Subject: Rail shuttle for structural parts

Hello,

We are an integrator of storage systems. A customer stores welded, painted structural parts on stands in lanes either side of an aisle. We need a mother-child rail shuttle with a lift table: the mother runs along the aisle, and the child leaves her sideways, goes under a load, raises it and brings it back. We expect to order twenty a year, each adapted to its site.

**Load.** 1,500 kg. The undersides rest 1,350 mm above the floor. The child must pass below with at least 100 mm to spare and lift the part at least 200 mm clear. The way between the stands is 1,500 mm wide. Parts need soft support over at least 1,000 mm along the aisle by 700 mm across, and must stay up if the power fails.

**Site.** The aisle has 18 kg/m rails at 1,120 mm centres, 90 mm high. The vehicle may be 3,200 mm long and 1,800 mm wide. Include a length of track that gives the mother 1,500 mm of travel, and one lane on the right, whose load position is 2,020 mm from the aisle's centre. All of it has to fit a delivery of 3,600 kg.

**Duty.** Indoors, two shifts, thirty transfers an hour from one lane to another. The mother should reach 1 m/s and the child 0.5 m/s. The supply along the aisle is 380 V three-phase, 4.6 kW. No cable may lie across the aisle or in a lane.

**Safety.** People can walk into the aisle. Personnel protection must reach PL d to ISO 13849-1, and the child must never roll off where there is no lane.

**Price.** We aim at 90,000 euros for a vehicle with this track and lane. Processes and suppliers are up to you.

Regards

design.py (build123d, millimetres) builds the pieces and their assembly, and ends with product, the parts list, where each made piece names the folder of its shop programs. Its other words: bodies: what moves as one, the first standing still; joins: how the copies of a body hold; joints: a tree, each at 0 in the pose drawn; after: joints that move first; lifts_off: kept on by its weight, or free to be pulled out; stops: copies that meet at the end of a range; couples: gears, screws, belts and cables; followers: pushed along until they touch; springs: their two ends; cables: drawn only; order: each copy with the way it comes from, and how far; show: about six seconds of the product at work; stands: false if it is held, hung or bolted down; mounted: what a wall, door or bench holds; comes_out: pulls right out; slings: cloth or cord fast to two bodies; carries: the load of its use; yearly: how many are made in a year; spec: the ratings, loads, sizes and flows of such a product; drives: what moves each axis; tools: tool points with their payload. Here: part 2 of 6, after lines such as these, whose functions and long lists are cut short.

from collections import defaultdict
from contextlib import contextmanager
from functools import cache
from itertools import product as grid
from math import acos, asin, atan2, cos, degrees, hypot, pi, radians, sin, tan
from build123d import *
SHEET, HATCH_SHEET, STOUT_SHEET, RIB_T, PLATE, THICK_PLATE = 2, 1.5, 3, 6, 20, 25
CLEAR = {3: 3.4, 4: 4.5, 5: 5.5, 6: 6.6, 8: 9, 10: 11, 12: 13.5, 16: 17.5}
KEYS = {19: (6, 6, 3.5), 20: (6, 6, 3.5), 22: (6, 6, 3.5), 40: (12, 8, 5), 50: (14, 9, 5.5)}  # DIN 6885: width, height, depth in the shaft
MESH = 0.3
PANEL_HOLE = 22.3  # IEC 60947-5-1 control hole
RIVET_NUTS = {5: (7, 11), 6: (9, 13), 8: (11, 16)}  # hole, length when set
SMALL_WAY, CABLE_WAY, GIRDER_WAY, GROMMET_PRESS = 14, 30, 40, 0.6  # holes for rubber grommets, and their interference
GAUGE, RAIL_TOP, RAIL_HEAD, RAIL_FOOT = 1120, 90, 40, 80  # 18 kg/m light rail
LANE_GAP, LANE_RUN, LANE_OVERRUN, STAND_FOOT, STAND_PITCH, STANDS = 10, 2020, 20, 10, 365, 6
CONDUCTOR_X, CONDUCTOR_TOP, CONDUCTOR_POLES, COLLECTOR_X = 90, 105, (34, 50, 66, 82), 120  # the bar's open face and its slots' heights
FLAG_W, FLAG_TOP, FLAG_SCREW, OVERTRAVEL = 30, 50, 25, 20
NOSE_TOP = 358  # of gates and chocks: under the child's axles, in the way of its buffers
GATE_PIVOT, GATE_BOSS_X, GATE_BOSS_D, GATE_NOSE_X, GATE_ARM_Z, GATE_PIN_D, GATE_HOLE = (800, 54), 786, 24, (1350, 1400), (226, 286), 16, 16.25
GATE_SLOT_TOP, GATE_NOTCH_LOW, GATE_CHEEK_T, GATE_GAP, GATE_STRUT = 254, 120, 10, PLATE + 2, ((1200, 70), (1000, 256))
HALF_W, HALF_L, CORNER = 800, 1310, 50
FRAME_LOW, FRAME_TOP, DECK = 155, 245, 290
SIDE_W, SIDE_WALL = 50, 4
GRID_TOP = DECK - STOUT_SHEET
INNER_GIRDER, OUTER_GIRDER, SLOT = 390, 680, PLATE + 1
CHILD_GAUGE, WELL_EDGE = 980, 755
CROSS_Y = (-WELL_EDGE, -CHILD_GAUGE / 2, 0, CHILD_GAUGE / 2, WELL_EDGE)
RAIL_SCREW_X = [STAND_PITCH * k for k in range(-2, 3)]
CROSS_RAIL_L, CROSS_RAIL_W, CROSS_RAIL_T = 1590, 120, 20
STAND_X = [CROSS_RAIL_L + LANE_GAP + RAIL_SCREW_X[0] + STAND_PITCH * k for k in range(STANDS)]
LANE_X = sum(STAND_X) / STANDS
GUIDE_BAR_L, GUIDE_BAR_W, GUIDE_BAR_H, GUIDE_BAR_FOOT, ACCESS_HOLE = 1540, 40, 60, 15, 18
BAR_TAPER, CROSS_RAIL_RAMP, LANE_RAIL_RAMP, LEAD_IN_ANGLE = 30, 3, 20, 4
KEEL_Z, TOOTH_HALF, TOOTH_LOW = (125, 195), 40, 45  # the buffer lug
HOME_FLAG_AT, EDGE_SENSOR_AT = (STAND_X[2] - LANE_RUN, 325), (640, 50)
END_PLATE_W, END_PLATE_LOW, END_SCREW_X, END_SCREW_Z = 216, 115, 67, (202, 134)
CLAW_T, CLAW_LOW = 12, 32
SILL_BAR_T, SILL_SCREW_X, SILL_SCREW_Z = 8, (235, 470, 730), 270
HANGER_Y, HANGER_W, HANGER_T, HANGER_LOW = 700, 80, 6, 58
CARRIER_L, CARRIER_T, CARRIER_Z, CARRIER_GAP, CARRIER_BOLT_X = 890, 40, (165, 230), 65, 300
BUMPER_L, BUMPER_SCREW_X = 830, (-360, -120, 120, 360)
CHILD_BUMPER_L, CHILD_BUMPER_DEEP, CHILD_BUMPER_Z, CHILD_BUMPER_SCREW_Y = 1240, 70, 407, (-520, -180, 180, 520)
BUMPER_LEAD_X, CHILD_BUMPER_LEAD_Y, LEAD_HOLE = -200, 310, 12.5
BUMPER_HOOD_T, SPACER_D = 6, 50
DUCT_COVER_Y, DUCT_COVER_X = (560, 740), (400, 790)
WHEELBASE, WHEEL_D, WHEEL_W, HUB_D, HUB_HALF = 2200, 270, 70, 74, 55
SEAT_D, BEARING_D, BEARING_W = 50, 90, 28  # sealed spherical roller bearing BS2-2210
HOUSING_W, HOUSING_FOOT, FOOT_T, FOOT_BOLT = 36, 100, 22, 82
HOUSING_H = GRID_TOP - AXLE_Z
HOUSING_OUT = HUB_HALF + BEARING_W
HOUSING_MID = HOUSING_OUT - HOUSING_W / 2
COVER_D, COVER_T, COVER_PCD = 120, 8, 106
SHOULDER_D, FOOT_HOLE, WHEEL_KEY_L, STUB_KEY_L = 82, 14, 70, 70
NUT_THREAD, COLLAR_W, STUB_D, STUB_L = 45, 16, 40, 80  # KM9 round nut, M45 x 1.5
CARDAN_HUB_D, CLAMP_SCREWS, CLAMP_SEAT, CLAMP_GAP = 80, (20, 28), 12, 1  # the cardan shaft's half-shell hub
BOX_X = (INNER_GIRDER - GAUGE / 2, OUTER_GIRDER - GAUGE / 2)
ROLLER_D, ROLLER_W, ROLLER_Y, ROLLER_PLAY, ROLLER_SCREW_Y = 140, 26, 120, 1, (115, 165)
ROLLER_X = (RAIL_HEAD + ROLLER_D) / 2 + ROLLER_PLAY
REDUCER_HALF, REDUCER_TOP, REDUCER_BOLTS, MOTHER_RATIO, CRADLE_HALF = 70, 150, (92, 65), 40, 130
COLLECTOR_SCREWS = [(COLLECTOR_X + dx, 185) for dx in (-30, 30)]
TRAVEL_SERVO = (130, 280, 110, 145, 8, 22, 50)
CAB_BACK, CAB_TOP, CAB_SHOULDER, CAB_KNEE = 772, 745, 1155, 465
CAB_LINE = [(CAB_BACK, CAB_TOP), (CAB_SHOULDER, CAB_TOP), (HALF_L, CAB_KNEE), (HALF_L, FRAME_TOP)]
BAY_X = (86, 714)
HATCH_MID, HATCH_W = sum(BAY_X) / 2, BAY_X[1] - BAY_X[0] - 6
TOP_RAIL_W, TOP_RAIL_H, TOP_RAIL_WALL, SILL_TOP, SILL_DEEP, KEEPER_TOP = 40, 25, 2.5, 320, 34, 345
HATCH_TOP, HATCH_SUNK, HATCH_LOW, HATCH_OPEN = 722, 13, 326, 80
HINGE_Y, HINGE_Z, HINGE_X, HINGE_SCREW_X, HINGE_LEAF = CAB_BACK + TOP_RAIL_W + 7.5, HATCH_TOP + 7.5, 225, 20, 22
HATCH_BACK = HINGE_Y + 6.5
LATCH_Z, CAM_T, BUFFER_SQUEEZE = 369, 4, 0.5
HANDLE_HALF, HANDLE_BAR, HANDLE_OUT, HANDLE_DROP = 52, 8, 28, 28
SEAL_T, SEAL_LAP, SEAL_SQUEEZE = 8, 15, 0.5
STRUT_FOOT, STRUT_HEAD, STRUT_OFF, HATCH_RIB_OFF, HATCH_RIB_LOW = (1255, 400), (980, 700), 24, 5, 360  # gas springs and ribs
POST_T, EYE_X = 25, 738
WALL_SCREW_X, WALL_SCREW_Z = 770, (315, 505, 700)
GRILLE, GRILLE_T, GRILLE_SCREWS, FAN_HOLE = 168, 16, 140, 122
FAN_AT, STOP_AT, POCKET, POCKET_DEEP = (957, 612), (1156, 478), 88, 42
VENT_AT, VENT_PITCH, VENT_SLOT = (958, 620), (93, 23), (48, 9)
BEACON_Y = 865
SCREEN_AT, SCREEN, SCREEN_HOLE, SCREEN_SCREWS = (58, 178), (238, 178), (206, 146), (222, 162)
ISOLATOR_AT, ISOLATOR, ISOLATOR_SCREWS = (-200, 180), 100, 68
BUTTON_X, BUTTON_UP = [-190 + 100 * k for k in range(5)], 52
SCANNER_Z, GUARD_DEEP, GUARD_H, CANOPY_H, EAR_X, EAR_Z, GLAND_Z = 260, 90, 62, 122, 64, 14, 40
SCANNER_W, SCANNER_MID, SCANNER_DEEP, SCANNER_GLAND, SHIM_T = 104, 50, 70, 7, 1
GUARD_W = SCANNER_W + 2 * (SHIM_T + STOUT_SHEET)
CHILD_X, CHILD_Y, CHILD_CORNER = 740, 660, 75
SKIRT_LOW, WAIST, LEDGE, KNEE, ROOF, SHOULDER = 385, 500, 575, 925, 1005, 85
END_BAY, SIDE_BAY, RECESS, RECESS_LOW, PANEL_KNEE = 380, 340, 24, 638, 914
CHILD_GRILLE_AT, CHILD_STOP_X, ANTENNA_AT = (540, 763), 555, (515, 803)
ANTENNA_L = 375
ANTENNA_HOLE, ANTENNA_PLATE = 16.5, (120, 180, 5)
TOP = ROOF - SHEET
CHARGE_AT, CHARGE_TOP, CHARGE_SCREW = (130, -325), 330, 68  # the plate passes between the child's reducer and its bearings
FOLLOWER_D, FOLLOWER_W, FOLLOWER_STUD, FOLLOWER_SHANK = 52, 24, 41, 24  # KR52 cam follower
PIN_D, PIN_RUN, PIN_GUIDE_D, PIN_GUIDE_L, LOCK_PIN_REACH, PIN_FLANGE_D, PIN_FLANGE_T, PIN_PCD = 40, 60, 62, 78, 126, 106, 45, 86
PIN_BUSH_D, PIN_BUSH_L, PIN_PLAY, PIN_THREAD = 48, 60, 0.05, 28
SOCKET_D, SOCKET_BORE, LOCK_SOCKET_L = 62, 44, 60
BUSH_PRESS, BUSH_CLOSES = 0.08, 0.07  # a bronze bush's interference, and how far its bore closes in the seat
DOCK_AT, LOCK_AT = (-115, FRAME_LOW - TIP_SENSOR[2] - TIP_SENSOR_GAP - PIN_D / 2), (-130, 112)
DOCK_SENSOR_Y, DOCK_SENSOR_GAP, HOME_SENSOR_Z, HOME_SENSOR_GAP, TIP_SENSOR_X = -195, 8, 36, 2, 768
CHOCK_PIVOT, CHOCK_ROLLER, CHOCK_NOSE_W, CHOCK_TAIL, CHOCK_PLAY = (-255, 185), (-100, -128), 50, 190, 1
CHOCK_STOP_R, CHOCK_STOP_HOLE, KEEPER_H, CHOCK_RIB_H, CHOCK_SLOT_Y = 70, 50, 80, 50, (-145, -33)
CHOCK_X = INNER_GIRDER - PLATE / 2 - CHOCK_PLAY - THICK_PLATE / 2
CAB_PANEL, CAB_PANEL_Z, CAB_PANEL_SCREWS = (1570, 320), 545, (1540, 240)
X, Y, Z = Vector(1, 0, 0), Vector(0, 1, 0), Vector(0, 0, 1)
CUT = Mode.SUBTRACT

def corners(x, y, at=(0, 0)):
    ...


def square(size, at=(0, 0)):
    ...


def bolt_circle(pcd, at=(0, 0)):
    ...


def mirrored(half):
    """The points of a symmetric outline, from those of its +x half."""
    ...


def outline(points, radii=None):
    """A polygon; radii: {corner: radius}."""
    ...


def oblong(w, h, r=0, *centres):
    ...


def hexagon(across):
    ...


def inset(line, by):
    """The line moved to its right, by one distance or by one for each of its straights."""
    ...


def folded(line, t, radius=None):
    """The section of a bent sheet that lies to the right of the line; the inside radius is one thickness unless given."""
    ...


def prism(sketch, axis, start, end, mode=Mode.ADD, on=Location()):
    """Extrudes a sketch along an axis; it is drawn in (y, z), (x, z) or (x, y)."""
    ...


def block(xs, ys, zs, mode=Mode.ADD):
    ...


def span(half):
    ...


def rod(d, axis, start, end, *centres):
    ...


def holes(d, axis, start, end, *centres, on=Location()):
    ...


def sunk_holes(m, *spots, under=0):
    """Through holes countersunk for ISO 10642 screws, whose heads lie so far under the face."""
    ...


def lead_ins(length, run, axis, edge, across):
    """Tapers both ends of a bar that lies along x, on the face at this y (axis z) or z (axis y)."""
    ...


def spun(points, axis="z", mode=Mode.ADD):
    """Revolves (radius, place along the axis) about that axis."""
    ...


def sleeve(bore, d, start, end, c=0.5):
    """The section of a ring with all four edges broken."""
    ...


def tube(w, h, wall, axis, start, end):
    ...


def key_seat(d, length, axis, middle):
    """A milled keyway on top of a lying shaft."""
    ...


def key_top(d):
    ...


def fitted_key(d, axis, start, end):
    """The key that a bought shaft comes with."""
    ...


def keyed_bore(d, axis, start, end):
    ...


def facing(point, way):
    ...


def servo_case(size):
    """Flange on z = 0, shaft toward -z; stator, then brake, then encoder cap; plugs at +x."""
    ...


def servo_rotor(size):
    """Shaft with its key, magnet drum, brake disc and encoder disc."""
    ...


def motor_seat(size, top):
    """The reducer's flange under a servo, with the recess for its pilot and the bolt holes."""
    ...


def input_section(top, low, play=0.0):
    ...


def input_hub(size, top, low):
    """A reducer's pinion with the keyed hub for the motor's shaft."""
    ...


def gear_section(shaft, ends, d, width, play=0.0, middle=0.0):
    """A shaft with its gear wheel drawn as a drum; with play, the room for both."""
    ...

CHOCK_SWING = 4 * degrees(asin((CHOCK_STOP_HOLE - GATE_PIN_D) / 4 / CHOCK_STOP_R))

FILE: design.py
@cache
def make_chock():
    """From its pivot, shut. Its heavy tail holds the nose up through the deck until a lane's ramp lifts the roller; a pin in the wide hole ends its swing both ways."""
    (y, z), thick = CHOCK_ROLLER, span(THICK_PLATE / 2)
    near, far = [DOCK_AT[0] - CHOCK_PIVOT[0] + dy for dy in span(CHOCK_NOSE_W / 2)]
    top, half_swing = NOSE_TOP - CHOCK_PIVOT[1], radians(CHOCK_SWING / 2)
    points = [(far, -20), (far, top), (near, top), (near, 40), (-CHOCK_STOP_R, 40), (-CHOCK_TAIL, 0), (-CHOCK_TAIL, -80), (y - 25, z - 22), (y + 25, z - 22), (20, -28)]
    with BuildPart() as part:
        prism(outline(points, {p: 20 for p in (points[0], *points[3:])}), "x", *thick)
        holes(GATE_HOLE, "x", *thick)
        holes(CHOCK_STOP_HOLE, "x", *thick, (-CHOCK_STOP_R * cos(half_swing), -CHOCK_STOP_R * sin(half_swing)))
        holes(20, "x", *thick, CHOCK_ROLLER)
    return part.part


@cache
def make_sill_bar():
    with BuildPart() as part:
        block(span(HALF_W - CORNER - 5), (-SILL_BAR_T, 0), (FRAME_TOP, GRID_TOP))
        prism(oblong(26, 60, 6, *[(x + dx, GRID_TOP) for x in span(GAUGE / 2) for dx in span(HOUSING_MID)]), "y", -SILL_BAR_T, 0, CUT)
        holes(6, "y", -SILL_BAR_T, 0, *[(s * x, SILL_SCREW_Z) for s in (-1, 1) for x in SILL_SCREW_X], *[(x, SCANNER_Z + EAR_Z) for x in span(EAR_X)])
    return part.part


@cache
def make_post():
    """Stands on the outer girder and the side tube; carries an eye bolt, the back wall and the electrical plate."""
    out, top, heel, toe = HALF_W - SHEET - 0.5, CAB_TOP - SHEET, OUTER_GIRDER + PLATE / 2, OUTER_GIRDER - PLATE / 2
    points = [(heel, FRAME_TOP), (out - 3, FRAME_TOP), (out - 3, 275), (out, 285), (out, top), (BAY_X[1] + 5, top), (BAY_X[1] + 5, 690), (toe, 340), (toe, GRID_TOP), (heel, GRID_TOP)]
    with BuildPart() as part:
        prism(outline(points, {points[4]: CORNER - SHEET}), "y", *span(POST_T / 2))
        holes(16, "z", top - 34, top, (EYE_X, 0))
        holes(6, "y", *span(POST_T), *[(WALL_SCREW_X, z) for z in WALL_SCREW_Z], *[(CAB_PANEL_SCREWS[0] / 2, CAB_PANEL_Z + z) for z in span(CAB_PANEL_SCREWS[1] / 2)])
    return part.part


@cache
def make_bumper_hood():
    points = mirrored([(CARRIER_L / 2, 0), (CARRIER_L / 2, CARRIER_GAP + 4)])
    with BuildPart() as part:
        prism(outline(points, {p: 35 for p in points[1:3]}), "z", -BUMPER_HOOD_T, 0)
    return part.part


@cache
def make_buffer_lug():
    """A keel slotted on to the three middle cross plates; the buffers meet the edges of its tooth."""
    low, top = KEEL_Z
    points = mirrored([(TOOTH_HALF, TOOTH_LOW), (TOOTH_HALF, low), (CHILD_GAUGE / 2 + 40, low), (CHILD_GAUGE / 2 + 40, top)])
    with BuildPart() as part:
        prism(outline(points, {points[1]: 15, points[6]: 15}), "x", *span(PLATE / 2))
        prism(oblong(SLOT, 2 * (top - FRAME_LOW), 0, *[(y, top) for y in CROSS_Y[1:4]]), "x", *span(PLATE), CUT)
    return part.part


STATION_SCREWS = [(y, HANGER_LOW + 20) for y in (-25, 25)]


@cache
def make_sensor_hanger():
    with BuildPart() as part:
        block((-HANGER_T, 0), span(HANGER_W / 2), (HANGER_LOW, FRAME_LOW + 30))
        holes(5, "x", -HANGER_T, 0, *STATION_SCREWS)
    return part.part


@cache
def make_station_sensor():
    with BuildPart() as part:
        prism(oblong(40, HANGER_W, 4, (20, 0)), "z", HANGER_LOW, HANGER_LOW + 40)
        rod(12, "z", HANGER_LOW + 40, HANGER_LOW + 52, (28, 0))
        holes(CLEAR[5], "x", 0, 40, *STATION_SCREWS)
    return part.part


@cache
def make_end_plate():
    points = mirrored([(END_PLATE_W / 2, END_PLATE_LOW), (END_PLATE_W / 2, FRAME_TOP)])
    with BuildPart() as part:
        prism(outline(points, {points[0]: 18, points[3]: 18}), "y", 0, PLATE)
        sunk_holes(10, *[facing((x, PLATE, z), Y) for x, z in grid(span(END_SCREW_X), END_SCREW_Z)])
    return part.part


@cache
def make_claw():
    """Sweeps the rail and hooks under its head."""
    half = [(84, FRAME_LOW - 2), (84, 116), (77, 110), (77, CLAW_LOW), (13, CLAW_LOW), (13, 42), (36, 56), (36, RAIL_TOP + 12)]
    with BuildPart() as part:
        prism(outline(mirrored(half)), "y", -CLAW_T, 0)
        holes(10, "y", -CLAW_T, 0, *[(x, END_SCREW_Z[1]) for x in span(END_SCREW_X)])
    return part.part


@cache
def make_bumper_carrier():
    with BuildPart() as part:
        block(span(CARRIER_L / 2), (0, CARRIER_T), span((CARRIER_Z[1] - CARRIER_Z[0]) / 2))
        holes(12, "y", 0, 34, *[(x, 0) for x in span(CARRIER_BOLT_X)])
        holes(CLEAR[6], "y", 0, CARRIER_T, *[(x, 0) for x in BUMPER_SCREW_X])
        holes(LEAD_HOLE, "y", 0, CARRIER_T, (BUMPER_LEAD_X, 0))
    return part.part


@cache
def make_bumper_spacer():
    with BuildPart() as part:
        rod(SPACER_D, "z", 0, CARRIER_GAP)
        holes(CLEAR[12], "z", 0, CARRIER_GAP)
    return part.part


def deck(front):
    line = [(-HALF_W, FRAME_TOP), (-HALF_W, DECK), (HALF_W, DECK), (HALF_W, FRAME_TOP)]
    side, thick = (-1 if front else 1), (GRID_TOP, DECK)
    with BuildPart() as part:
        prism(folded(line, STOUT_SHEET), "y", side * 0.5, side * CAB_BACK)
        holes(CLEAR[8], "z", *thick, *[(x, side * CHILD_GAUGE / 2) for x in RAIL_SCREW_X], *[(x, side * WELL_EDGE) for x in RAIL_SCREW_X[1:4]])
        holes(CLEAR[10], "z", *thick, *[(x, 0) for x in RAIL_SCREW_X])
        if front:
            holes(RIVET_NUTS[5][0], "z", *thick, *CHARGE_SCREWS, *DUCT_COVER_SCREWS)
            holes(CABLE_WAY, "z", *thick, CHARGE_AT)
            prism(oblong(THICK_PLATE + 6, CHOCK_SLOT_Y[1] - CHOCK_SLOT_Y[0], 3, *[(x, sum(CHOCK_SLOT_Y) / 2) for x in span(CHOCK_X)]), "z", *thick, CUT)  # for the chocks
            prism(oblong(DUCT_COVER_X[1] - DUCT_COVER_X[0] - 80, DUCT_COVER_Y[1] - DUCT_COVER_Y[0] - 60, 10, DUCT_COVER_AT), "z", *thick, CUT)
        else:
            holes(SOCKET_D + 12, "z", *thick, LOCK_AT)
            holes(18.5, "z", *thick, *EDGE_SENSORS)
            holes(RIVET_NUTS[8][0], "z", *thick, *HOME_FLAG_SCREWS)
    return part.part


DUCT_COVER_AT = (-sum(DUCT_COVER_X) / 2, -sum(DUCT_COVER_Y) / 2)
DUCT_COVER_SCREWS = corners(125, 75, DUCT_COVER_AT)
EDGE_SENSORS = [(x, EDGE_SENSOR_AT[1]) for x in span(EDGE_SENSOR_AT[0])]
HOME_FLAG_SCREWS = [(HOME_FLAG_AT[0], HOME_FLAG_AT[1] + y) for y in span(FLAG_SCREW)]
CHARGE_SCREWS = [(CHARGE_AT[0] + x, CHARGE_AT[1]) for x in span(CHARGE_SCREW)]


@cache
def make_front_deck():
    return deck(True)


@cache
def make_rear_deck():
    return deck(False)


@cache
def make_duct_cover():
    with BuildPart() as part:
        prism(oblong(DUCT_COVER_X[1] - DUCT_COVER_X[0], DUCT_COVER_Y[1] - DUCT_COVER_Y[0], 3), "z", 0, HATCH_SHEET)
        holes(CLEAR[5], "z", 0, HATCH_SHEET, *[(x - DUCT_COVER_AT[0], y - DUCT_COVER_AT[1]) for x, y in DUCT_COVER_SCREWS])
    return part.part


LANE_SCREW_X = [x - LANE_X for x in STAND_X]
LANE_LONGER = (STANDS - len(RAIL_SCREW_X)) * STAND_PITCH


def bar_screws(rail_screws):
    """The lane's guide bar is screwed down at every other support, counted from both ends."""
    return sorted({*rail_screws[:3:2], *rail_screws[-3::2]})


def flat_rail(length, screws, ramp):
    with BuildPart() as part:
        block(span(length / 2), span(CROSS_RAIL_W / 2), (-CROSS_RAIL_T, 0))
        sunk_holes(8, *[(x, 0) for x in screws])
        lead_ins(length, ramp, "y", 0, span(CROSS_RAIL_W))
    return part.part


@cache
def make_cross_rail():
    return flat_rail(CROSS_RAIL_L, RAIL_SCREW_X, CROSS_RAIL_RAMP)


@cache
def make_lane_rail():
    return flat_rail(CROSS_RAIL_L + LANE_LONGER, LANE_SCREW_X, LANE_RAIL_RAMP)


def guide_bar(length, screws, solid):
    """The mother's is solid: when she strikes an aisle buffer, the loaded child leans on it."""
    m, seat = (10, GUIDE_BAR_FOOT - GUIDE_BAR_H / 2) if solid else (8, 0)
    with BuildPart() as part:
        if solid:
            block(span(length / 2), span(GUIDE_BAR_W / 2), span(GUIDE_BAR_H / 2))
        else:
            tube(GUIDE_BAR_W, GUIDE_BAR_H, SIDE_WALL, "x", *span(length / 2))
        holes(CLEAR[m], "z", -GUIDE_BAR_H, seat, *[(x, 0) for x in screws])
        holes(ACCESS_HOLE, "z", seat, GUIDE_BAR_H, *[(x, 0) for x in screws])
        for edge in span(GUIDE_BAR_W / 2):
            lead_ins(length, BAR_TAPER, "z", edge, span(GUIDE_BAR_H))
    return part.part


@cache
def make_guide_bar():
    return guide_bar(GUIDE_BAR_L, RAIL_SCREW_X, True)


@cache
def make_lane_guide_bar():
    return guide_bar(GUIDE_BAR_L + LANE_LONGER, bar_screws(LANE_SCREW_X), False)


# ---------------------------------------------------------------- Mother's running gear


@cache
def make_mother_wheel():
    bore, hub, rim, w = SEAT_D / 2 + 0.01, HUB_D / 2, WHEEL_D / 2, WHEEL_W / 2
    half = [(bore, HUB_HALF - 1), (bore + 1, HUB_HALF), (hub - 1, HUB_HALF), (hub, HUB_HALF - 1), (hub, w), (rim - 3, w), (rim, w - 3)]
    with BuildPart() as part:
        spun([*half, *[(r, -x) for r, x in half[::-1]]], "x")
        prism(oblong(KEYS[SEAT_D][0], key_top(SEAT_D) + 0.3, 0, (0, key_top(SEAT_D) / 2 + 0.15)), "x", *span(HUB_HALF), CUT)
    return part.part


STUB_AT = -HOUSING_OUT - COLLAR_W


def wheel_shaft(driven):
    seat, thread, stub, end = SEAT_D / 2, NUT_THREAD / 2, STUB_D / 2, STUB_AT - STUB_L
    start = [(0, end), (stub - 1, end), (stub, end + 1), (stub, STUB_AT)] if driven else [(0, STUB_AT)]
    with BuildPart() as part:
        spun([*start, (30, STUB_AT), (30, -HOUSING_OUT), (seat, -HOUSING_OUT), (seat, HOUSING_OUT - 5), (seat - 1, HOUSING_OUT - 4), (thread - 1.2, HOUSING_OUT - 4),
              (thread - 1.2, HOUSING_OUT), (thread, HOUSING_OUT), (thread, HOUSING_OUT + 13), (thread - 1.5, HOUSING_OUT + 14.5), (0, HOUSING_OUT + 14.5)], "x")
        key_seat(SEAT_D, WHEEL_KEY_L, "x", 0)
        if driven:
            key_seat(STUB_D, STUB_KEY_L, "x", STUB_AT - STUB_L / 2)
    return part.part


@cache
def make_drive_shaft():
    return wheel_shaft(True)


@cache
def make_idle_shaft():
    return wheel_shaft(False)


@cache
def make_bearing_housing():
    """Its cover's face is z = 0, its foot lies toward +y."""
    points = mirrored([(HOUSING_H, -HOUSING_H), (HOUSING_H, HOUSING_H - FOOT_T), (HOUSING_FOOT, HOUSING_H - FOOT_T), (HOUSING_FOOT, HOUSING_H)])
    with BuildPart() as part:
        prism(outline(points, {points[0]: 45, points[7]: 45, points[1]: 9, points[6]: 9}), "z", -HOUSING_W, 0)
        spun([(0, 0), (BEARING_D / 2 + 0.5, 0), (BEARING_D / 2, -0.5), (BEARING_D / 2, -BEARING_W), (SHOULDER_D / 2, -BEARING_W), (SHOULDER_D / 2, -HOUSING_W), (0, -HOUSING_W)], mode=CUT)
        holes(6, "z", -18, 0, *bolt_circle(COVER_PCD))
        holes(FOOT_HOLE, "y", HOUSING_H - FOOT_T, HOUSING_H, *[(x, -HOUSING_W / 2) for x in span(FOOT_BOLT)])
    return part.part


@cache
def make_bearing_cover():
    with BuildPart() as part:
        rod(COVER_D, "z", 0, COVER_T)
        holes(80, "z", 0, COVER_T)
        holes(CLEAR[6], "z", 0, COVER_T, *bolt_circle(COVER_PCD))
    return part.part


def roller_track(play):
    return [(31 + play, -5 + play), (38 + play, -5 + play), (40 + play, -BEARING_W / 2), (38 + play, 5 - play - BEARING_W), (31 + play, 5 - play - BEARING_W)]


@cache
def make_bearing_inner():
    with BuildPart() as part:
        spun([(SEAT_D / 2, 0), (31, 0), *roller_track(0), (31, -BEARING_W), (SEAT_D / 2, -BEARING_W)])
    return part.part


@cache
def make_bearing_outer():
    """With its two lip seals."""
    with BuildPart() as part:
        spun([(BEARING_D / 2, 0), (39, 0), (39, -1), (31.03, -1), *roller_track(0.03), (31.03, 1 - BEARING_W), (39, 1 - BEARING_W), (39, -BEARING_W), (BEARING_D / 2, -BEARING_W)])
    return part.part


@cache
def make_round_nut():
    with BuildPart() as part:
        spun([(NUT_THREAD / 2, 0), (28, 0), (32.5, 2.5), (32.5, 10), (NUT_THREAD / 2, 10)])
        with PolarLocations(32.5, 4):
            Box(5, 6, 30, mode=CUT)
    return part.part


@cache
def make_roller_plate():
    with BuildPart() as part:
        block((BOX_X[0] - PLATE / 2 - 3, BOX_X[1] + PLATE / 2 + 3), (ROLLER_SCREW_Y[0] - 20, ROLLER_SCREW_Y[1] + 18), span(PLATE / 2))
        prism(oblong(WHEEL_W + 14, 256, 8), "z", *span(PLATE), CUT)
        holes(20, "z", *span(PLATE), *[(x, ROLLER_Y) for x in span(ROLLER_X)])
        holes(CLEAR[10], "z", *span(PLATE), *grid(BOX_X, ROLLER_SCREW_Y))
    return part.part


def roller_stud(reach, width, head, shank):
    """From its shoulder; the wheel's middle lies reach below it."""
    a, b = width / 2 - reach, -width / 2 - reach
    with BuildPart() as part:
        spun([(0, shank), (9, shank), (10, shank - 1), (10, 0), (16, 0), (16, a + 0.05), (12, a + 0.05), (12, b - 0.05), (16, b - 0.05), (16, b - head), (0, b - head)])
        prism(hexagon(10), "z", b - head, b + 5, CUT)
    return part.part


def roller_wheel(d, reach, width):
    with BuildPart() as part:
        spun(sleeve(24.06, d, -width / 2 - reach, width / 2 - reach, 1.5))
    return part.part


ROLLER_Z, ROLLER_THREAD = RAIL_TOP - 16, 22
ROLLER_REACH, FOLLOWER_REACH = FRAME_LOW - PLATE - ROLLER_Z, FOLLOWER_W / 2 + 0.8


@cache
def make_guide_roller_stud():
    return roller_stud(ROLLER_REACH, ROLLER_W, 3, ROLLER_THREAD)


@cache
def make_guide_roller():
    return roller_wheel(ROLLER_D, ROLLER_REACH, ROLLER_W)


@cache
def make_follower_stud():
    return roller_stud(FOLLOWER_REACH, FOLLOWER_W, 0.8, FOLLOWER_STUD)


@cache
def make_follower_roller():
    return roller_wheel(FOLLOWER_D, FOLLOWER_REACH, FOLLOWER_W)


@cache
def make_chock_roller_stud():
    return roller_stud(FOLLOWER_REACH, FOLLOWER_W, 0.8, ROLLER_THREAD)


@cache
def make_chock_roller():
    return roller_wheel(FOLLOWER_D, FOLLOWER_REACH, FOLLOWER_W)


REDUCER_GEAR = (STUB_D, span(REDUCER_HALF + 2 + STUB_L), 118, 60)


@cache
def make_mother_reducer():
    with BuildPart() as part:
        prism(oblong(180, 180, 22, (0, 18)), "x", *span(REDUCER_HALF))
        prism(oblong(2 * REDUCER_BOLTS[0] + 36, 180, 10), "z", HOUSING_H - PLATE, HOUSING_H)
        rod(112, "z", 100, REDUCER_TOP - 20)
        motor_seat(TRAVEL_SERVO, REDUCER_TOP)
        spun(input_section(REDUCER_TOP, REDUCER_GEAR[2] / 2 + MESH, 0.05), mode=CUT)
        spun(gear_section(*REDUCER_GEAR, 0.05), "x", CUT)
        holes(12, "z", HOUSING_H - PLATE, HOUSING_H, *corners(*REDUCER_BOLTS))
    return part.part


@cache
def make_mother_reducer_input():
    return input_hub(TRAVEL_SERVO, REDUCER_TOP, REDUCER_GEAR[2] / 2 + MESH)


@cache
def make_mother_reducer_output():
    end = REDUCER_GEAR[1][1]
    with BuildPart() as part:
        spun(gear_section(*REDUCER_GEAR), "x")
        for s in (-1, 1):
            fitted_key(STUB_D, "x", s * (end - 2), s * (end - 2 - STUB_KEY_L))
    return part.part


@cache
def make_travel_servo():
    return servo_case(TRAVEL_SERVO)


@cache
def make_travel_servo_rotor():
    return servo_rotor(TRAVEL_SERVO)


CARDAN_ENDS = REDUCER_HALF + 2, GAUGE / 2 + STUB_AT
CLAMP_AT = corners(*CLAMP_SCREWS, (CARDAN_ENDS[1] - STUB_L / 2, 0))


@cache
def make_cardan_shaft():
    """From the reducer's side to the wheel shaft's collar; the wheel's stub is raised into the open half of the outer hub."""
    (a, b), hub = CARDAN_ENDS, CARDAN_HUB_D / 2
    p, q = a + STUB_L + 33, b - STUB_L - 33  # the joints' middles
    with BuildPart() as part:
        spun([(0, a), (36, a), (36, p - 21), (14, p - 15), (14, p + 15), (36, p + 21), (36, p + 37), (25, p + 47), (25, (a + b) / 2), (21, (a + b) / 2),
              (21, q - 47), (36, q - 37), (36, q - 21), (14, q - 15), (14, q + 15), (hub, q + 21), (hub, b), (0, b)], "x")
        for x, s in ((p, 1), (q, -1)):
            rod(22, "z", -31, 31, (x, 0))
            rod(22, "y", -31, 31, (x, 0))
            for t in (-1, 1):
                block((x - s * 24, x + s * 13), (-13, 13), (t * 23, t * 33))
                block((x - s * 13, x + s * 24), (t * 23, t * 33), (-13, 13))
        keyed_bore(STUB_D, "x", a, a + STUB_L)
        keyed_bore(STUB_D, "x", b - STUB_L - 1, b)
        block((b - STUB_L - 1, b), span(hub), (-hub, 0), CUT)
        holes(8, "z", 0, 20, *CLAMP_AT)
    return part.part


@cache
def make_cardan_cap():
    """Clamps the stub, and so shares the torque with its key."""
    b, hub = CARDAN_ENDS[1], CARDAN_HUB_D / 2
    with BuildPart() as part:
        spun(sleeve(STUB_D, CARDAN_HUB_D, b - STUB_L, b), "x")
        block((b - STUB_L, b), span(hub), (-CLAMP_GAP, hub), CUT)
        holes(CLEAR[8], "z", -hub, 0, *CLAMP_AT)
        holes(14, "z", -hub, -CLAMP_SEAT, *CLAMP_AT)
    return part.part


@cache
def make_collector():
    """Four sprung shoes on one arm, which reach into the bar from its side; y = 0 is the cross plate's face."""
    face = CONDUCTOR_X - COLLECTOR_X
    with BuildPart() as part:
        block((-45, 45), (0, 6), (130, 200))
        prism(outline([(6, 165), (6, 135), (70, 70), (100, 70), (100, 100)]), "x", -12, 12)
        block((face + 4, 0), (40, 130), (CONDUCTOR_POLES[0] - 8, CONDUCTOR_POLES[-1] + 8))
        for z in CONDUCTOR_POLES:
            block((face - 12, face + 4), (50, 120), (z - 3, z + 3))
        holes(CLEAR[8], "y", 0, 6, *[(x - COLLECTOR_X, z) for x, z in COLLECTOR_SCREWS])
    return part.part


# ---------------------------------------------------------------- Pin unit, for docking and for locking the child; the pin goes out along -z

ACTUATOR_L, ACTUATOR_FLANGE_T, PIN_BACK = 190, 10, PIN_FLANGE_T - 3


@cache
def make_pin_guide():
    r, seat, end = PIN_GUIDE_D / 2, PIN_BUSH_D / 2, -PIN_GUIDE_L
    with BuildPart() as part:
        spun([(21, PIN_FLANGE_T), (PIN_FLANGE_D / 2, PIN_FLANGE_T), (PIN_FLANGE_D / 2, 0), (r, 0), (r, end + 1), (r - 1, end), (seat + 0.5, end), (seat, end + 0.5), (seat, end + PIN_BUSH_L), (21, end + PIN_BUSH_L)])
        holes(CLEAR[8], "z", 0, PIN_FLANGE_T, *bolt_circle(PIN_PCD))
        holes(12, "y", 0, PIN_FLANGE_D, (0, HOME_SENSOR_Z))  # for a docking pin's home sensor
    return part.part


@cache
def make_pin_bush():
    with BuildPart() as part:
        spun(sleeve(PIN_D + BUSH_CLOSES, PIN_BUSH_D + BUSH_PRESS, 0, PIN_BUSH_L))
    return part.part


def pin(reach):
    """H8/f7 in its bush, once that is pressed in."""
    r, tip = (PIN_D - PIN_PLAY) / 2, -reach
    with BuildPart() as part:
        spun([(0, tip), (r - 6, tip), (r, tip + 16), (r, PIN_BACK - 1), (r - 1, PIN_BACK), (0, PIN_BACK)])
        holes(12, "z", PIN_BACK - PIN_THREAD, PIN_BACK)
    return part.part


@cache
def make_pin():
    return pin(LOCK_PIN_REACH)


@cache
def make_docking_pin():
    """Drawn back, its tip is flush with its guide and 12 clear of the docks."""
    return pin(PIN_GUIDE_L)


@cache
def make_lock_socket():
    """The pin goes in with the child up to 2 mm off its place."""
    r, big = SOCKET_BORE / 2, SOCKET_D / 2
    with BuildPart() as part:
        spun([(r, 0), (big, 0), (big, LOCK_SOCKET_L - 1), (big - 1, LOCK_SOCKET_L), (r + 2.5, LOCK_SOCKET_L), (r, LOCK_SOCKET_L - 5)])
    return part.part


@cache
def make_actuator():
    with BuildPart() as part:
        rod(PIN_FLANGE_D, "z", 0, ACTUATOR_FLANGE_T)
        prism(oblong(46, 46, 12), "z", ACTUATOR_FLANGE_T, ACTUATOR_L - 40)
        prism(oblong(46, 92, 20, (0, 23)), "z", ACTUATOR_L - 40, ACTUATOR_L)
        rod(40, "z", 60, ACTUATOR_L - 40, (0, 46))
        holes(20.06, "z", 0, 40)
        holes(28.06, "z", 40, 40 + PIN_RUN + 25)
        holes(CLEAR[8], "z", 0, ACTUATOR_FLANGE_T, *bolt_circle(PIN_PCD))
    return part.part


@cache
def make_actuator_rod():
    foot = PIN_BACK - PIN_FLANGE_T
    with BuildPart() as part:
        spun([(0, foot - 18), (6, foot - 18), (6, foot), (10, foot), (10, 40 + PIN_RUN), (14, 40 + PIN_RUN), (14, 65 + PIN_RUN), (0, 65 + PIN_RUN)])
    return part.part


# ---------------------------------------------------------------- Cabinets

CAB_INSIDE = inset(CAB_LINE, SHEET)

HATCH_FRONT = HALF_L - HATCH_SUNK
HATCH_LINE = [(HATCH_BACK, HATCH_TOP), *inset(CAB_LINE, (CAB_TOP - HATCH_TOP, HATCH_SUNK, HATCH_SUNK))[1:3], (HATCH_FRONT, HATCH_LOW), (HATCH_FRONT - 14, HATCH_LOW)]
UP_SLOPE = (Vector(0, *CAB_LINE[1]) - Vector(0, *CAB_LINE[2])).normalized()
CONSOLE = Plane((0, *HATCH_LINE[2]), x_dir=-X, z_dir=(-X).cross(UP_SLOPE)).location
POST_Y, PLATE_Y = CAB_BACK + POST_T / 2, CAB_BACK + POST_T + STOUT_SHEET
BAY_HALF = (BAY_X[1] - BAY_X[0]) / 2
HATCH_RIB_IN = BAY_HALF - HATCH_RIB_OFF - RIB_T


def cheek_faces(side, sloping):
    """The inside of a cabinet's end wall with its upper and front edges rolled, or of the rolled strip that is mitred in between them."""
    with BuildPart() as form:
        prism(outline([*CAB_INSIDE, (CAB_BACK, FRAME_TOP)]), "x", side * BAY_X[1], side * (HALF_W - SHEET))
        rim = form.faces().sort_by(Axis.X, reverse=side < 0)[-1].edges()
        fillet([e for e in rim if e.center().Y > CAB_BACK + 1 and e.center().Z > FRAME_TOP + 1], CORNER - SHEET)
    inside = Shell([f for f in form.faces() if abs(f.center().X) > BAY_X[1] + 1 and f.center().Y > CAB_BACK + 1 and f.center().Z > FRAME_TOP + 1])
    with BuildPart() as mitres:
        for near, far in zip(inset(CAB_LINE, CORNER)[1:3], inset(CAB_LINE, -5)[1:3]):
            prism(outline([*inset([near, far], 0.5), *inset([far, near], 0.5)]), "x", side * (BAY_X[1] - 1), side * HALF_W)
    return Shell([f for f in inside.cut(mitres.part).faces() if (min(f.normal_at().Y, f.normal_at().Z) > 0.1) == sloping])


def cheek_edge(side):
    with BuildPart() as part:
        add(Solid.thicken(cheek_faces(side, True), SHEET))
    return part.part


@cache
def make_fan_cheek_edge():
    return cheek_edge(1)


@cache
def make_vent_cheek_edge():
    return cheek_edge(-1)


def cheek(side):
    with BuildPart() as part:
        add(Solid.thicken(cheek_faces(side, False), SHEET))
        wall = side * (HALF_W - 5), side * (HALF_W + 1)
        prism(oblong(POCKET - 2 * SHEET, POCKET - 2 * SHEET, 2, STOP_AT), "x", *wall, CUT)
        holes(CLEAR[16], "z", CAB_TOP - 5, CAB_TOP, (side * EYE_X, POST_Y))
        holes(CLEAR[6], "y", HALF_L - 5, HALF_L, (side * SILL_SCREW_X[2], SILL_SCREW_Z))
        if side > 0:
            prism(oblong(FAN_HOLE, FAN_HOLE, 12, FAN_AT), "x", *wall, CUT)
            holes(CLEAR[4], "x", *wall, *square(GRILLE_SCREWS, FAN_AT))
        else:
            with BuildSketch(mode=Mode.PRIVATE) as vents:
                with Locations(VENT_AT), GridLocations(*VENT_PITCH, 3, 4):
                    SlotOverall(*VENT_SLOT)
            prism(vents.sketch_local, "x", *wall, CUT)
    return part.part


@cache
def make_fan_cheek():
    return cheek(1)


@cache
def make_vent_cheek():
    return cheek(-1)


@cache
def make_mullion():
    with BuildPart() as part:
        prism(folded(CAB_LINE, SHEET), "x", *span(BAY_X[0]))
        holes(PANEL_HOLE, "z", CAB_TOP - 5, CAB_TOP, (0, BEACON_Y))
        holes(CLEAR[6], "y", HALF_L - 5, HALF_L, *[(x, SCANNER_Z + EAR_Z) for x in span(EAR_X)])
        holes(SMALL_WAY, "y", HALF_L - 5, HALF_L, (0, SCANNER_Z + GLAND_Z))
    return part.part


@cache
def make_cabinet_rib():
    """Closes the side of a hatch's recess and carries its gas spring."""
    back, low = CAB_BACK + TOP_RAIL_W, GRID_TOP + 8
    outer, inner = [[(back, line[0][1]), *line[1:3], (line[3][0], low)] for line in (CAB_INSIDE, inset(CAB_LINE, (45, 45, 70)))]
    with BuildPart() as part:
        prism(outline([*outer, *inner[::-1]], {p: SHEET for p in outer[1:3]} | {p: 10 for p in inner[1:3]}), "x", *span(RIB_T / 2))
        holes(6, "x", -5, 5, STRUT_FOOT)
    return part.part


@cache
def make_top_rail():
    with BuildPart() as part:
        tube(TOP_RAIL_W, TOP_RAIL_H, TOP_RAIL_WALL, "x", *span(BAY_HALF))
        holes(RIVET_NUTS[5][0], "y", 0, TOP_RAIL_W, *[(x + dx, 5) for x in span(HINGE_X) for dx in span(HINGE_SCREW_X)])
    return part.part


def sill(side):
    """The strip under a hatch; its upstand is the latch's keeper."""
    line = [(HALF_L - SILL_DEEP, KEEPER_TOP), (HALF_L - SILL_DEEP, SILL_TOP), (HALF_L, SILL_TOP), (HALF_L, FRAME_TOP)]
    with BuildPart() as part:
        prism(folded(line, SHEET), "x", side * BAY_X[0], side * BAY_X[1])
        holes(CLEAR[6], "y", HALF_L - 5, HALF_L, *[(side * x, SILL_SCREW_Z) for x in SILL_SCREW_X[:2]])
    return part.part


@cache
def make_fan_sill():
    return sill(1)


@cache
def make_vent_sill():
    return sill(-1)


@cache
def make_back_wall():
    points = mirrored([(HALF_W, DECK), (HALF_W, CAB_TOP)])
    with BuildPart() as part:
        prism(outline(points, {p: CORNER for p in points[1:3]}), "y", -SHEET, 0)
        holes(CLEAR[6], "y", -SHEET, 0, *grid(span(WALL_SCREW_X), WALL_SCREW_Z))
    return part.part


@cache
def make_stop_pocket():
    """A folded tray behind the cheek, open toward +z."""
    half = POCKET / 2
    section = folded([(half, 0), (half, -POCKET_DEEP), (-half, -POCKET_DEEP), (-half, 0)], SHEET)
    with BuildPart() as part:
        prism(section, "x", *span(half - 2 * SHEET - 0.5))
        prism(section, "y", *span(half - 2 * SHEET - 0.5))
        holes(PANEL_HOLE, "z", -POCKET_DEEP, 0)
    return part.part


def hatch(console):
    with BuildPart() as part:
        prism(folded(HATCH_LINE, HATCH_SHEET), "x", *span(HATCH_W / 2))
        holes(CLEAR[5], "z", HATCH_TOP - 5, HATCH_TOP, *[(x + dx, HINGE_Y + HINGE_LEAF) for x in span(HINGE_X) for dx in span(HINGE_SCREW_X)])
        holes(PANEL_HOLE, "y", HATCH_FRONT - 5, HATCH_FRONT, (0, LATCH_Z))
        holes(CLEAR[4], "y", HATCH_FRONT - 5, HATCH_FRONT, *[(x, LATCH_Z) for x in span(HANDLE_HALF)])
        if console:
            prism(oblong(*SCREEN_HOLE, 2, SCREEN_AT), "z", -5, 1, CUT, CONSOLE)
            holes(CLEAR[4], "z", -5, 1, *corners(SCREEN_SCREWS[0] / 2, SCREEN_SCREWS[1] / 2, SCREEN_AT), *square(ISOLATOR_SCREWS, ISOLATOR_AT), on=CONSOLE)
            prism(oblong(56, 56, 3, ISOLATOR_AT), "z", -5, 1, CUT, CONSOLE)
            holes(PANEL_HOLE, "z", -5, 1, *[(x, BUTTON_UP) for x in BUTTON_X], on=CONSOLE)
    return part.part


@cache
def make_hatch():
    return hatch(False)


@cache
def make_control_hatch():
    return hatch(True)


@cache
def make_hinge_bar():
    with BuildPart() as part:
        block(span(HATCH_RIB_IN), span(12.5), (-6, 0))
        holes(5, "z", -6, 0, *[(x + dx, 0) for x in span(HINGE_X) for dx in span(HINGE_SCREW_X)])
    return part.part


@cache
def make_hatch_rib():
    """Stiffens a hatch's side from the hinge bar to the latch, and carries its gas spring."""
    line = [(HATCH_BACK + 3, HATCH_TOP), *HATCH_LINE[1:3], (HATCH_FRONT, HATCH_RIB_LOW)]
    outer, inner = inset(line, HATCH_SHEET), inset(line, (34, 26, 26))
    with BuildPart() as part:
        prism(outline([*outer, *inner[::-1]], {p: 4 for p in outer[1:3]} | {p: 10 for p in inner}), "x", *span(RIB_T / 2))
        holes(6, "x", -5, 5, STRUT_HEAD)
    return part.part


@cache
def make_hatch_seal():
    """One bonded frame of sponge rubber: it fills the slot behind the hatch and runs on under its two sides as lips that bend, so the latch stays light."""
    rail, rail_low, low = CAB_BACK + TOP_RAIL_W, CAB_TOP - TOP_RAIL_H, HATCH_TOP - HATCH_SHEET - SEAL_T
    lip, toe = HATCH_TOP - HATCH_SHEET + SEAL_SQUEEZE, HATCH_BACK + 2.5
    back = [(rail - SEAL_LAP, low), (toe, low), (toe, lip), (HATCH_BACK, lip), (HATCH_BACK, HATCH_TOP), (rail, HATCH_TOP), (rail, rail_low), (rail - SEAL_LAP, rail_low)]
    line = [(HATCH_BACK, HATCH_TOP), *HATCH_LINE[1:3], (HATCH_FRONT, KEEPER_TOP + 2)]
    outer, inner = inset(line, HATCH_SHEET - SEAL_SQUEEZE), inset(line, HATCH_SHEET + SEAL_T)
    with BuildPart() as part:
        prism(outline(back), "x", *span(BAY_HALF))
        for s in (-1, 1):
            prism(outline([*outer, *inner[::-1]], {p: 3 for p in outer[1:3]}), "x", *sorted((s * BAY_HALF, s * (BAY_HALF - HATCH_RIB_OFF + 0.5))))
    return part.part


@cache
def make_scanner_canopy():
    """Back and roof of the scanner's bracket; +y points away from the car."""
    half = GUARD_W / 2
    with BuildPart() as part:
        prism(folded([(0, 0), (0, CANOPY_H), (GUARD_DEEP, CANOPY_H)], STOUT_SHEET), "x", *span(half))
        fillet(part.edges().filter_by(Axis.Z).group_by(Axis.Y)[-1], 18)
        prism(oblong(2 * EAR_X + 22, 2 * EAR_Z, 4, (0, EAR_Z)), "y", 0, STOUT_SHEET)
        holes(CLEAR[6], "y", 0, STOUT_SHEET, *[(x, EAR_Z) for x in span(EAR_X)])
        holes(SMALL_WAY, "y", 0, STOUT_SHEET, (0, GLAND_Z))
    return part.part


SCANNER_SCREWS = [(32, 30), (64, 24)]


@cache
def make_scanner_guard():
    half = GUARD_W / 2
    with BuildPart() as part:
        prism(folded([(-half, STOUT_SHEET), (-half, GUARD_DEEP), (half, GUARD_DEEP), (half, STOUT_SHEET)], STOUT_SHEET), "z", 0, GUARD_H)
        prism(oblong(56, 28, 2, (0, 29)), "y", GUARD_DEEP - 5, GUARD_DEEP, CUT)
        holes(CLEAR[5], "x", *span(half), *SCANNER_SCREWS)
    return part.part


@cache
def make_scanner_shim():
    """The scanner goes into its guard with 1 of room a side; a shim of 0.6, 0.8 or 1 then fills what bending and coating have left of it."""
    with BuildPart() as part:
        prism(oblong(SCANNER_DEEP - 14, 44, 3, (SCANNER_MID, 26)), "x", *span(SHIM_T / 2))
        holes(CLEAR[5], "x", *span(SHIM_T), *SCANNER_SCREWS)
    return part.part


# ---------------------------------------------------------------- Bought fittings; a panel's face is z = 0


@cache
def make_scanner():
    with BuildPart() as part:
        prism(oblong(SCANNER_W, SCANNER_DEEP, 6, (0, SCANNER_MID)), "z", 4, GUARD_H + 2)
        with Locations((0, SCANNER_MID, GUARD_H + 2)):
            Cone(34, 31, 8, align=(Align.CENTER, Align.CENTER, Align.MIN))
        rod(62, "z", GUARD_H + 10, CANOPY_H - 8, (0, SCANNER_MID))
        rod(12, "y", SCANNER_GLAND, SCANNER_MID, (0, GLAND_Z))
        for side in (-1, 1):
            holes(5, "x", side * 38, side * GUARD_W, *SCANNER_SCREWS)
    return part.part


def bumper(length, high, deep, screws):
    """A switching rubber strip on its aluminium rail; +y points away from the car."""
    with BuildPart() as part:
        prism(outline([(0, -high / 2), (0.7 * deep, -high / 2), (deep, -0.22 * high), (deep, 0.22 * high), (0.7 * deep, high / 2), (0, high / 2)]), "x", *span(length / 2))
        prism(outline(mirrored([(length / 2, 0), (length / 2, 0.35 * deep), (length / 2 - 22, deep)])), "z", *span(high), Mode.INTERSECT)
        holes(6, "y", 0, 14, *[(x, 0) for x in screws])
    return part.part


@cache
def make_mother_bumper():
    return bumper(BUMPER_L, 54, 35, BUMPER_SCREW_X)


@cache
def make_child_bumper():
    return bumper(CHILD_BUMPER_L, 38, CHILD_BUMPER_DEEP, CHILD_BUMPER_SCREW_Y)


@cache
def make_grille():
    with BuildPart() as part:
        prism(oblong(GRILLE, GRILLE, 4), "z", 0, GRILLE_T)
        chamfer(part.faces().sort_by(Axis.Z)[-1].edges(), 2)
        prism(oblong(FAN_HOLE, FAN_HOLE, 12), "z", 0, GRILLE_T - 7, CUT)
        for k in range(12):
            y = 12.6 * (k - 5.5)
            prism(outline([(y - 6, GRILLE_T), (y + 1.5, GRILLE_T), (y + 6, GRILLE_T - 7.5), (y - 1.5, GRILLE_T - 7.5)]), "x", *span(GRILLE / 2 - 7), CUT)
        rod(9, "z", 0, 12, *square(GRILLE_SCREWS))
        holes(4, "z", 0, 10, *square(GRILLE_SCREWS))
    return part.part


@cache
def make_fan():
    with BuildPart() as part:
        prism(oblong(GRILLE_SCREWS + 14, GRILLE_SCREWS + 14, 6), "z", -2, 0)
        prism(oblong(120, 120, 6), "z", -40, -2)
        holes(114, "z", -40, 0)
        for r in range(30, 54, 7):
            spun([(r, -40), (r + 1.6, -40), (r + 1.6, -38), (r, -38)])
        rod(48, "z", -40, -4)
        block(span(58), span(3), (-40, -36))
        with Locations((0, 0, -19)), PolarLocations(38, 5), Locations(Rot(35, 0, 0)):
            Box(32, 34, 2)
        holes(CLEAR[4], "z", -2, 0, *square(GRILLE_SCREWS))
    return part.part


BARREL = [(0, -18), (11, -18), (11, 0)]  # M22 x 1.5


@cache
def make_stop_button():
    with BuildPart() as part:
        spun([*BARREL, (15, 0), (15, 10), (10, 12), (10, 18), (21, 20), (21, 28), (17, 33), (9, 35), (0, 35.5)])
    return part.part


@cache
def make_stop_guard():
    with BuildPart() as part:
        spun([(PANEL_HOLE / 2, 0), (38, 0), (46, 14), (46, 42), (39, 42), (39, 16), (33, 2), (PANEL_HOLE / 2, 2)])
        prism(outline(mirrored([(11, 18), (22, 43)])), "x", *span(50), CUT)
    return part.part


@cache
def make_push_button():
    with BuildPart() as part:
        spun([*BARREL, (15, 0), (15, 10), (12.5, 11), (12.5, 15), (11, 16), (0, 16)])
    return part.part


@cache
def make_lamp():
    with BuildPart() as part:
        spun([*BARREL, (15, 0), (15, 13), (13, 19), (8, 23), (0, 24)])
    return part.part


@cache
def make_selector():
    with BuildPart() as part:
        spun([*BARREL, (15, 0), (15, 10), (12.5, 12), (0, 12)])
        prism(oblong(8, 26, 3), "z", 12, 25)
    return part.part


@cache
def make_legend_holder():
    with BuildPart() as part:
        prism(oblong(30, 48, 4, (0, -9)), "z", 0, 2)
        holes(PANEL_HOLE, "z", 0, 2)
    return part.part


@cache
def make_contact_block():
    with BuildPart() as part:
        prism(oblong(30, 40, 3), "z", -46, 0)
        holes(22, "z", -18, 0)
    return part.part


@cache
def make_beacon_base():
    with BuildPart() as part:
        spun([*BARREL, (32, 0), (32, 12), (0, 12)])
    return part.part


@cache
def make_beacon_lens():
    with BuildPart() as part:
        spun([(28, 12), (31, 12), (28, 74), (23, 80), (0, 80), (0, 77), (25, 73)])
    return part.part


@cache
def make_screen_case():
    with BuildPart() as part:
        prism(oblong(*SCREEN, 5), "z", 0, 12)
        chamfer(part.faces().sort_by(Axis.Z)[-1].edges(), 2)
        prism(oblong(SCREEN_HOLE[0] - 2, SCREEN_HOLE[1] - 2, 3), "z", -38, 0)
        prism(oblong(176, 122), "z", 9, 12, CUT)
        holes(4, "z", 0, 10, *corners(SCREEN_SCREWS[0] / 2, SCREEN_SCREWS[1] / 2))
    return part.part


@cache
def make_screen_glass():
    with BuildPart() as part:
        prism(oblong(176, 122), "z", 9, 11.5)
    return part.part


@cache
def make_isolator():
    with BuildPart() as part:
        prism(oblong(ISOLATOR, ISOLATOR, 6), "z", 0, 12)
        spun([(0, 12), (46, 12), (44, 26), (0, 26)])
        prism(outline(mirrored([(46, 26), (44, 40), (24, 50)])), "x", -9, 9)
        prism(oblong(54, 54, 3), "z", -70, 0)
        holes(4, "z", 0, 10, *square(ISOLATOR_SCREWS))
    return part.part


@cache
def make_antenna():
    with BuildPart() as part:
        spun([(0, -16), (8, -16), (8, 0), (12, 0), (12, 5), (9, 5), (9, 34), (0, 34)])
        rod(16, "y", 0, 18, (0, 24))
        rod(26, "y", 18, ANTENNA_L, (0, 24))
    return part.part


@cache
def make_roof_antenna():
    """On the rear cabinet."""
    with BuildPart() as part:
        spun([*BARREL, (36, 0), (36, 8), (28, 30), (18, 36), (0, 36)])
    return part.part


@cache
def make_fixed_leaf():
    """From the hinge's axis."""
    with BuildPart() as part:
        block(span(30), (-7.5, -4.5), (-7, 15))
        for side in (-1, 1):
            rod(11, "x", side * 10.1, side * 14)
        rod(5, "x", -14, 14)
        holes(CLEAR[5], "y", -7.5, -4.5, *[(x, CAB_TOP - TOP_RAIL_H / 2 + 5 - HINGE_Z) for x in span(HINGE_SCREW_X)])
        holes(11.4, "x", -10.1, 10.1)
        rod(5, "x", -11, 11)
    return part.part


@cache
def make_moving_leaf():
    """Its heel meets the fixed leaf when the hatch is open."""
    with BuildPart() as part:
        block(span(30), (8, HINGE_LEAF + 8), (-7.5, -4.5))
        block(span(10), (2, 9), (-7.5, -2))
        rod(11, "x", -10, 10)
        prism(oblong(4.5, 14, 0, (-2.25, 7)), "x", -10, 10, on=Rot(-HATCH_OPEN, 0, 0))
        holes(5.1, "x", -10, 10)
        holes(CLEAR[5], "z", -7.5, -4.5, *[(x, HINGE_LEAF) for x in span(HINGE_SCREW_X)])
    return part.part


CAM_DEEP = SILL_DEEP + SHEET - HATCH_SUNK + 0.1


@cache
def make_latch_body():
    with BuildPart() as part:
        spun([(6.05, -20), (11, -20), (11, 0), (16, 0), (14, 6), (8.05, 6), (8.05, -2), (9.05, -2), (9.05, -6), (6.05, -6)])
    return part.part


@cache
def make_latch_spindle():
    with BuildPart() as part:
        spun([(0, -CAM_DEEP), (6, -CAM_DEEP), (6, -5.95), (9, -5.95), (9, -2.05), (8, -2.05), (8, -1), (0, -1)])
        prism(oblong(8, 8), "z", 0.2 - CAM_DEEP - CAM_T, -CAM_DEEP)
        prism(oblong(8, 8), "z", -1, 6)  # the cabinet key's square, sunk in the body
        holes(5, "z", -CAM_DEEP - CAM_T, 10 - CAM_DEEP)
    return part.part


@cache
def make_latch_cam():
    """Its ramps draw the hatch on to its buffers."""
    with BuildPart() as part:
        prism(oblong(20, 46, 6, (0, -13)), "z", -CAM_T, 0)
        for s in (-1, 1):
            prism(outline([(s * 4, 0), (s * 10, 0), (s * 10, -2)]), "y", -40, -12, CUT)
        prism(outline([(-30, 0), (-36, 0), (-36, -2)]), "x", -10, 10, CUT)
        prism(oblong(8.1, 8.1), "z", -CAM_T, 0, CUT)
    return part.part


@cache
def make_handle():
    """Cranked: its bow hangs below the latch and leaves the way free for the cabinet key."""
    wide, feet = HANDLE_HALF + HANDLE_BAR / 2, [(x, 0) for x in span(HANDLE_HALF)]
    with BuildPart() as part:
        rod(13, "z", 0, 6, *feet)
        prism(oblong(HANDLE_BAR, HANDLE_BAR, 0, *feet), "z", 0, HANDLE_OUT)
        prism(folded([(wide, 0), (wide, -HANDLE_DROP), (-wide, -HANDLE_DROP), (-wide, 0)], HANDLE_BAR), "z", HANDLE_OUT - HANDLE_BAR, HANDLE_OUT)
        fillet(part.edges().filter_by(Axis.X).group_by(Axis.Z)[-1].group_by(Axis.Y)[-1], HANDLE_BAR)
        holes(4, "z", 0, 10, *feet)
    return part.part


@cache
def make_hatch_buffer():
    high = HATCH_LOW - SILL_TOP + BUFFER_SQUEEZE
    with BuildPart() as part:
        spun([(0, 0), (6, 0), (5, high), (0, high)])
    return part.part


@cache
def make_ball_stud(reach):
    with BuildPart() as part:
        spun([(0, -RIB_T), (3, -RIB_T), (3, reach), (0, reach)])
        prism(hexagon(10), "z", 0, reach - 9)
        with Locations((0, 0, reach)):
            Sphere(5)
    return part.part


STRUT_L, GATE_STRUT_L = [hypot(a[0] - b[0], a[1] - b[1]) for a, b in ((STRUT_FOOT, STRUT_HEAD), GATE_STRUT)]


@cache
def make_gas_spring(length, tube_length):
    """Along z from ball to ball; the sockets open toward -x."""
    with BuildPart() as part:
        spun([(0, 0), (4, 0), (4, length - tube_length), (9, length - tube_length), (9, length - 16), (4, length - 14), (4, length), (0, length)])
        rod(16, "x", -6, 8, (0, 0), (0, length))
        holes(10.1, "x", -6, 5, (0, 0), (0, length))
    return part.part


# ---------------------------------------------------------------- Child's apron and hood


def hood_line(half):
    """The hood's outside from the roof's edge down."""
    return [(half - SHOULDER, ROOF), (half, KNEE), (half, LEDGE)]


def hood_inside(half):
    """The same line on the inside of the sheet, from the roof's underside down."""
    top, knee, low = inset(hood_line(half), SHEET)
    return [(top[0] + (top[1] - TOP) * SHOULDER / (ROOF - KNEE), TOP), knee, low]


def panel_line(half, top):
    return [(top + 3, ROOF - 1), (half - RECESS, PANEL_KNEE), (half - RECESS, RECESS_LOW + 1)]


@cache
def hood_form():
    """The room inside the hood: rounded upright corners under rounded hips."""
    (top_x, _), (x, knee), _ = hood_inside(CHILD_X)
    y, run = CHILD_Y - SHEET, (x - top_x) / (TOP - knee)
    with BuildPart() as form:
        for axis, half in (("x", y), ("y", x)):
            slopes = mirrored([(half + (knee - z) * run, z) for z in (LEDGE - 150, ROOF + 150)])
            prism(outline(slopes), axis, -2000, 2000, Mode.ADD if axis == "x" else Mode.INTERSECT)
        fillet([e for e in form.edges() if LEDGE < e.center().Z < ROOF], CHILD_CORNER - SHEET)
        prism(oblong(2 * x, 2 * y, CHILD_CORNER - SHEET), "z", LEDGE, TOP, Mode.INTERSECT)
    return form.part


def hood_faces(sx, sy, upright):
    """One corner's share of the form: its wall or its shoulder."""
    with BuildPart() as quarter:
        add(hood_form())
        block((sx * SIDE_BAY, sx * CHILD_X), (sy * END_BAY, sy * CHILD_Y), (0, ROOF), Mode.INTERSECT)
    outward = [(f, f.normal_at()) for f in quarter.faces()]
    return Shell([f for f, n in outward if sx * n.X + sy * n.Y > 0.1 and (abs(n.Z) < 0.1) == upright])


def hood_corner(sx, sy, antenna):
    at, wall = (sx * CHILD_GRILLE_AT[0], CHILD_GRILLE_AT[1]), (sy * (CHILD_Y - 5), sy * CHILD_Y)
    with BuildPart() as part:
        add(Solid.thicken(hood_faces(sx, sy, True), SHEET))
        prism(oblong(FAN_HOLE, FAN_HOLE, 12, at), "y", *wall, CUT)
        holes(CLEAR[4], "y", *wall, *square(GRILLE_SCREWS, at))
        if antenna:
            holes(ANTENNA_HOLE, "x", sx * (CHILD_X - 5), sx * CHILD_X, (sy * ANTENNA_AT[0], ANTENNA_AT[1]))
    return part.part


@cache
def make_antenna_corner():
    return hood_corner(-1, -1, True)


@cache
def make_plain_corner():
    return hood_corner(1, -1, False)


@cache
def make_antenna_plate():
    """Spreads a knock on the antenna over the hood's wall."""
    wide, high, thick = ANTENNA_PLATE
    with BuildPart() as part:
        prism(oblong(wide, high, 20), "z", -thick, 0)
        holes(ANTENNA_HOLE, "z", -thick, 0)
    return part.part


def stop_seat(sx):
    """On the front shoulder."""
    return Plane((sx * CHILD_STOP_X, SHOULDER / 2 - CHILD_Y, (KNEE + ROOF) / 2), x_dir=X, z_dir=(0, KNEE - ROOF, SHOULDER)).location


def shoulder(sx, sy):
    with BuildPart() as part:
        add(Solid.thicken(hood_faces(sx, sy, False), SHEET))
        if sy < 0:
            holes(PANEL_HOLE, "z", -5, 1, on=stop_seat(sx))
    return part.part


@cache
def make_front_left_shoulder():
    return shoulder(-1, -1)


@cache
def make_front_right_shoulder():
    return shoulder(1, -1)


@cache
def make_rear_left_shoulder():
    return shoulder(-1, 1)


@cache
def make_rear_right_shoulder():
    return shoulder(1, 1)
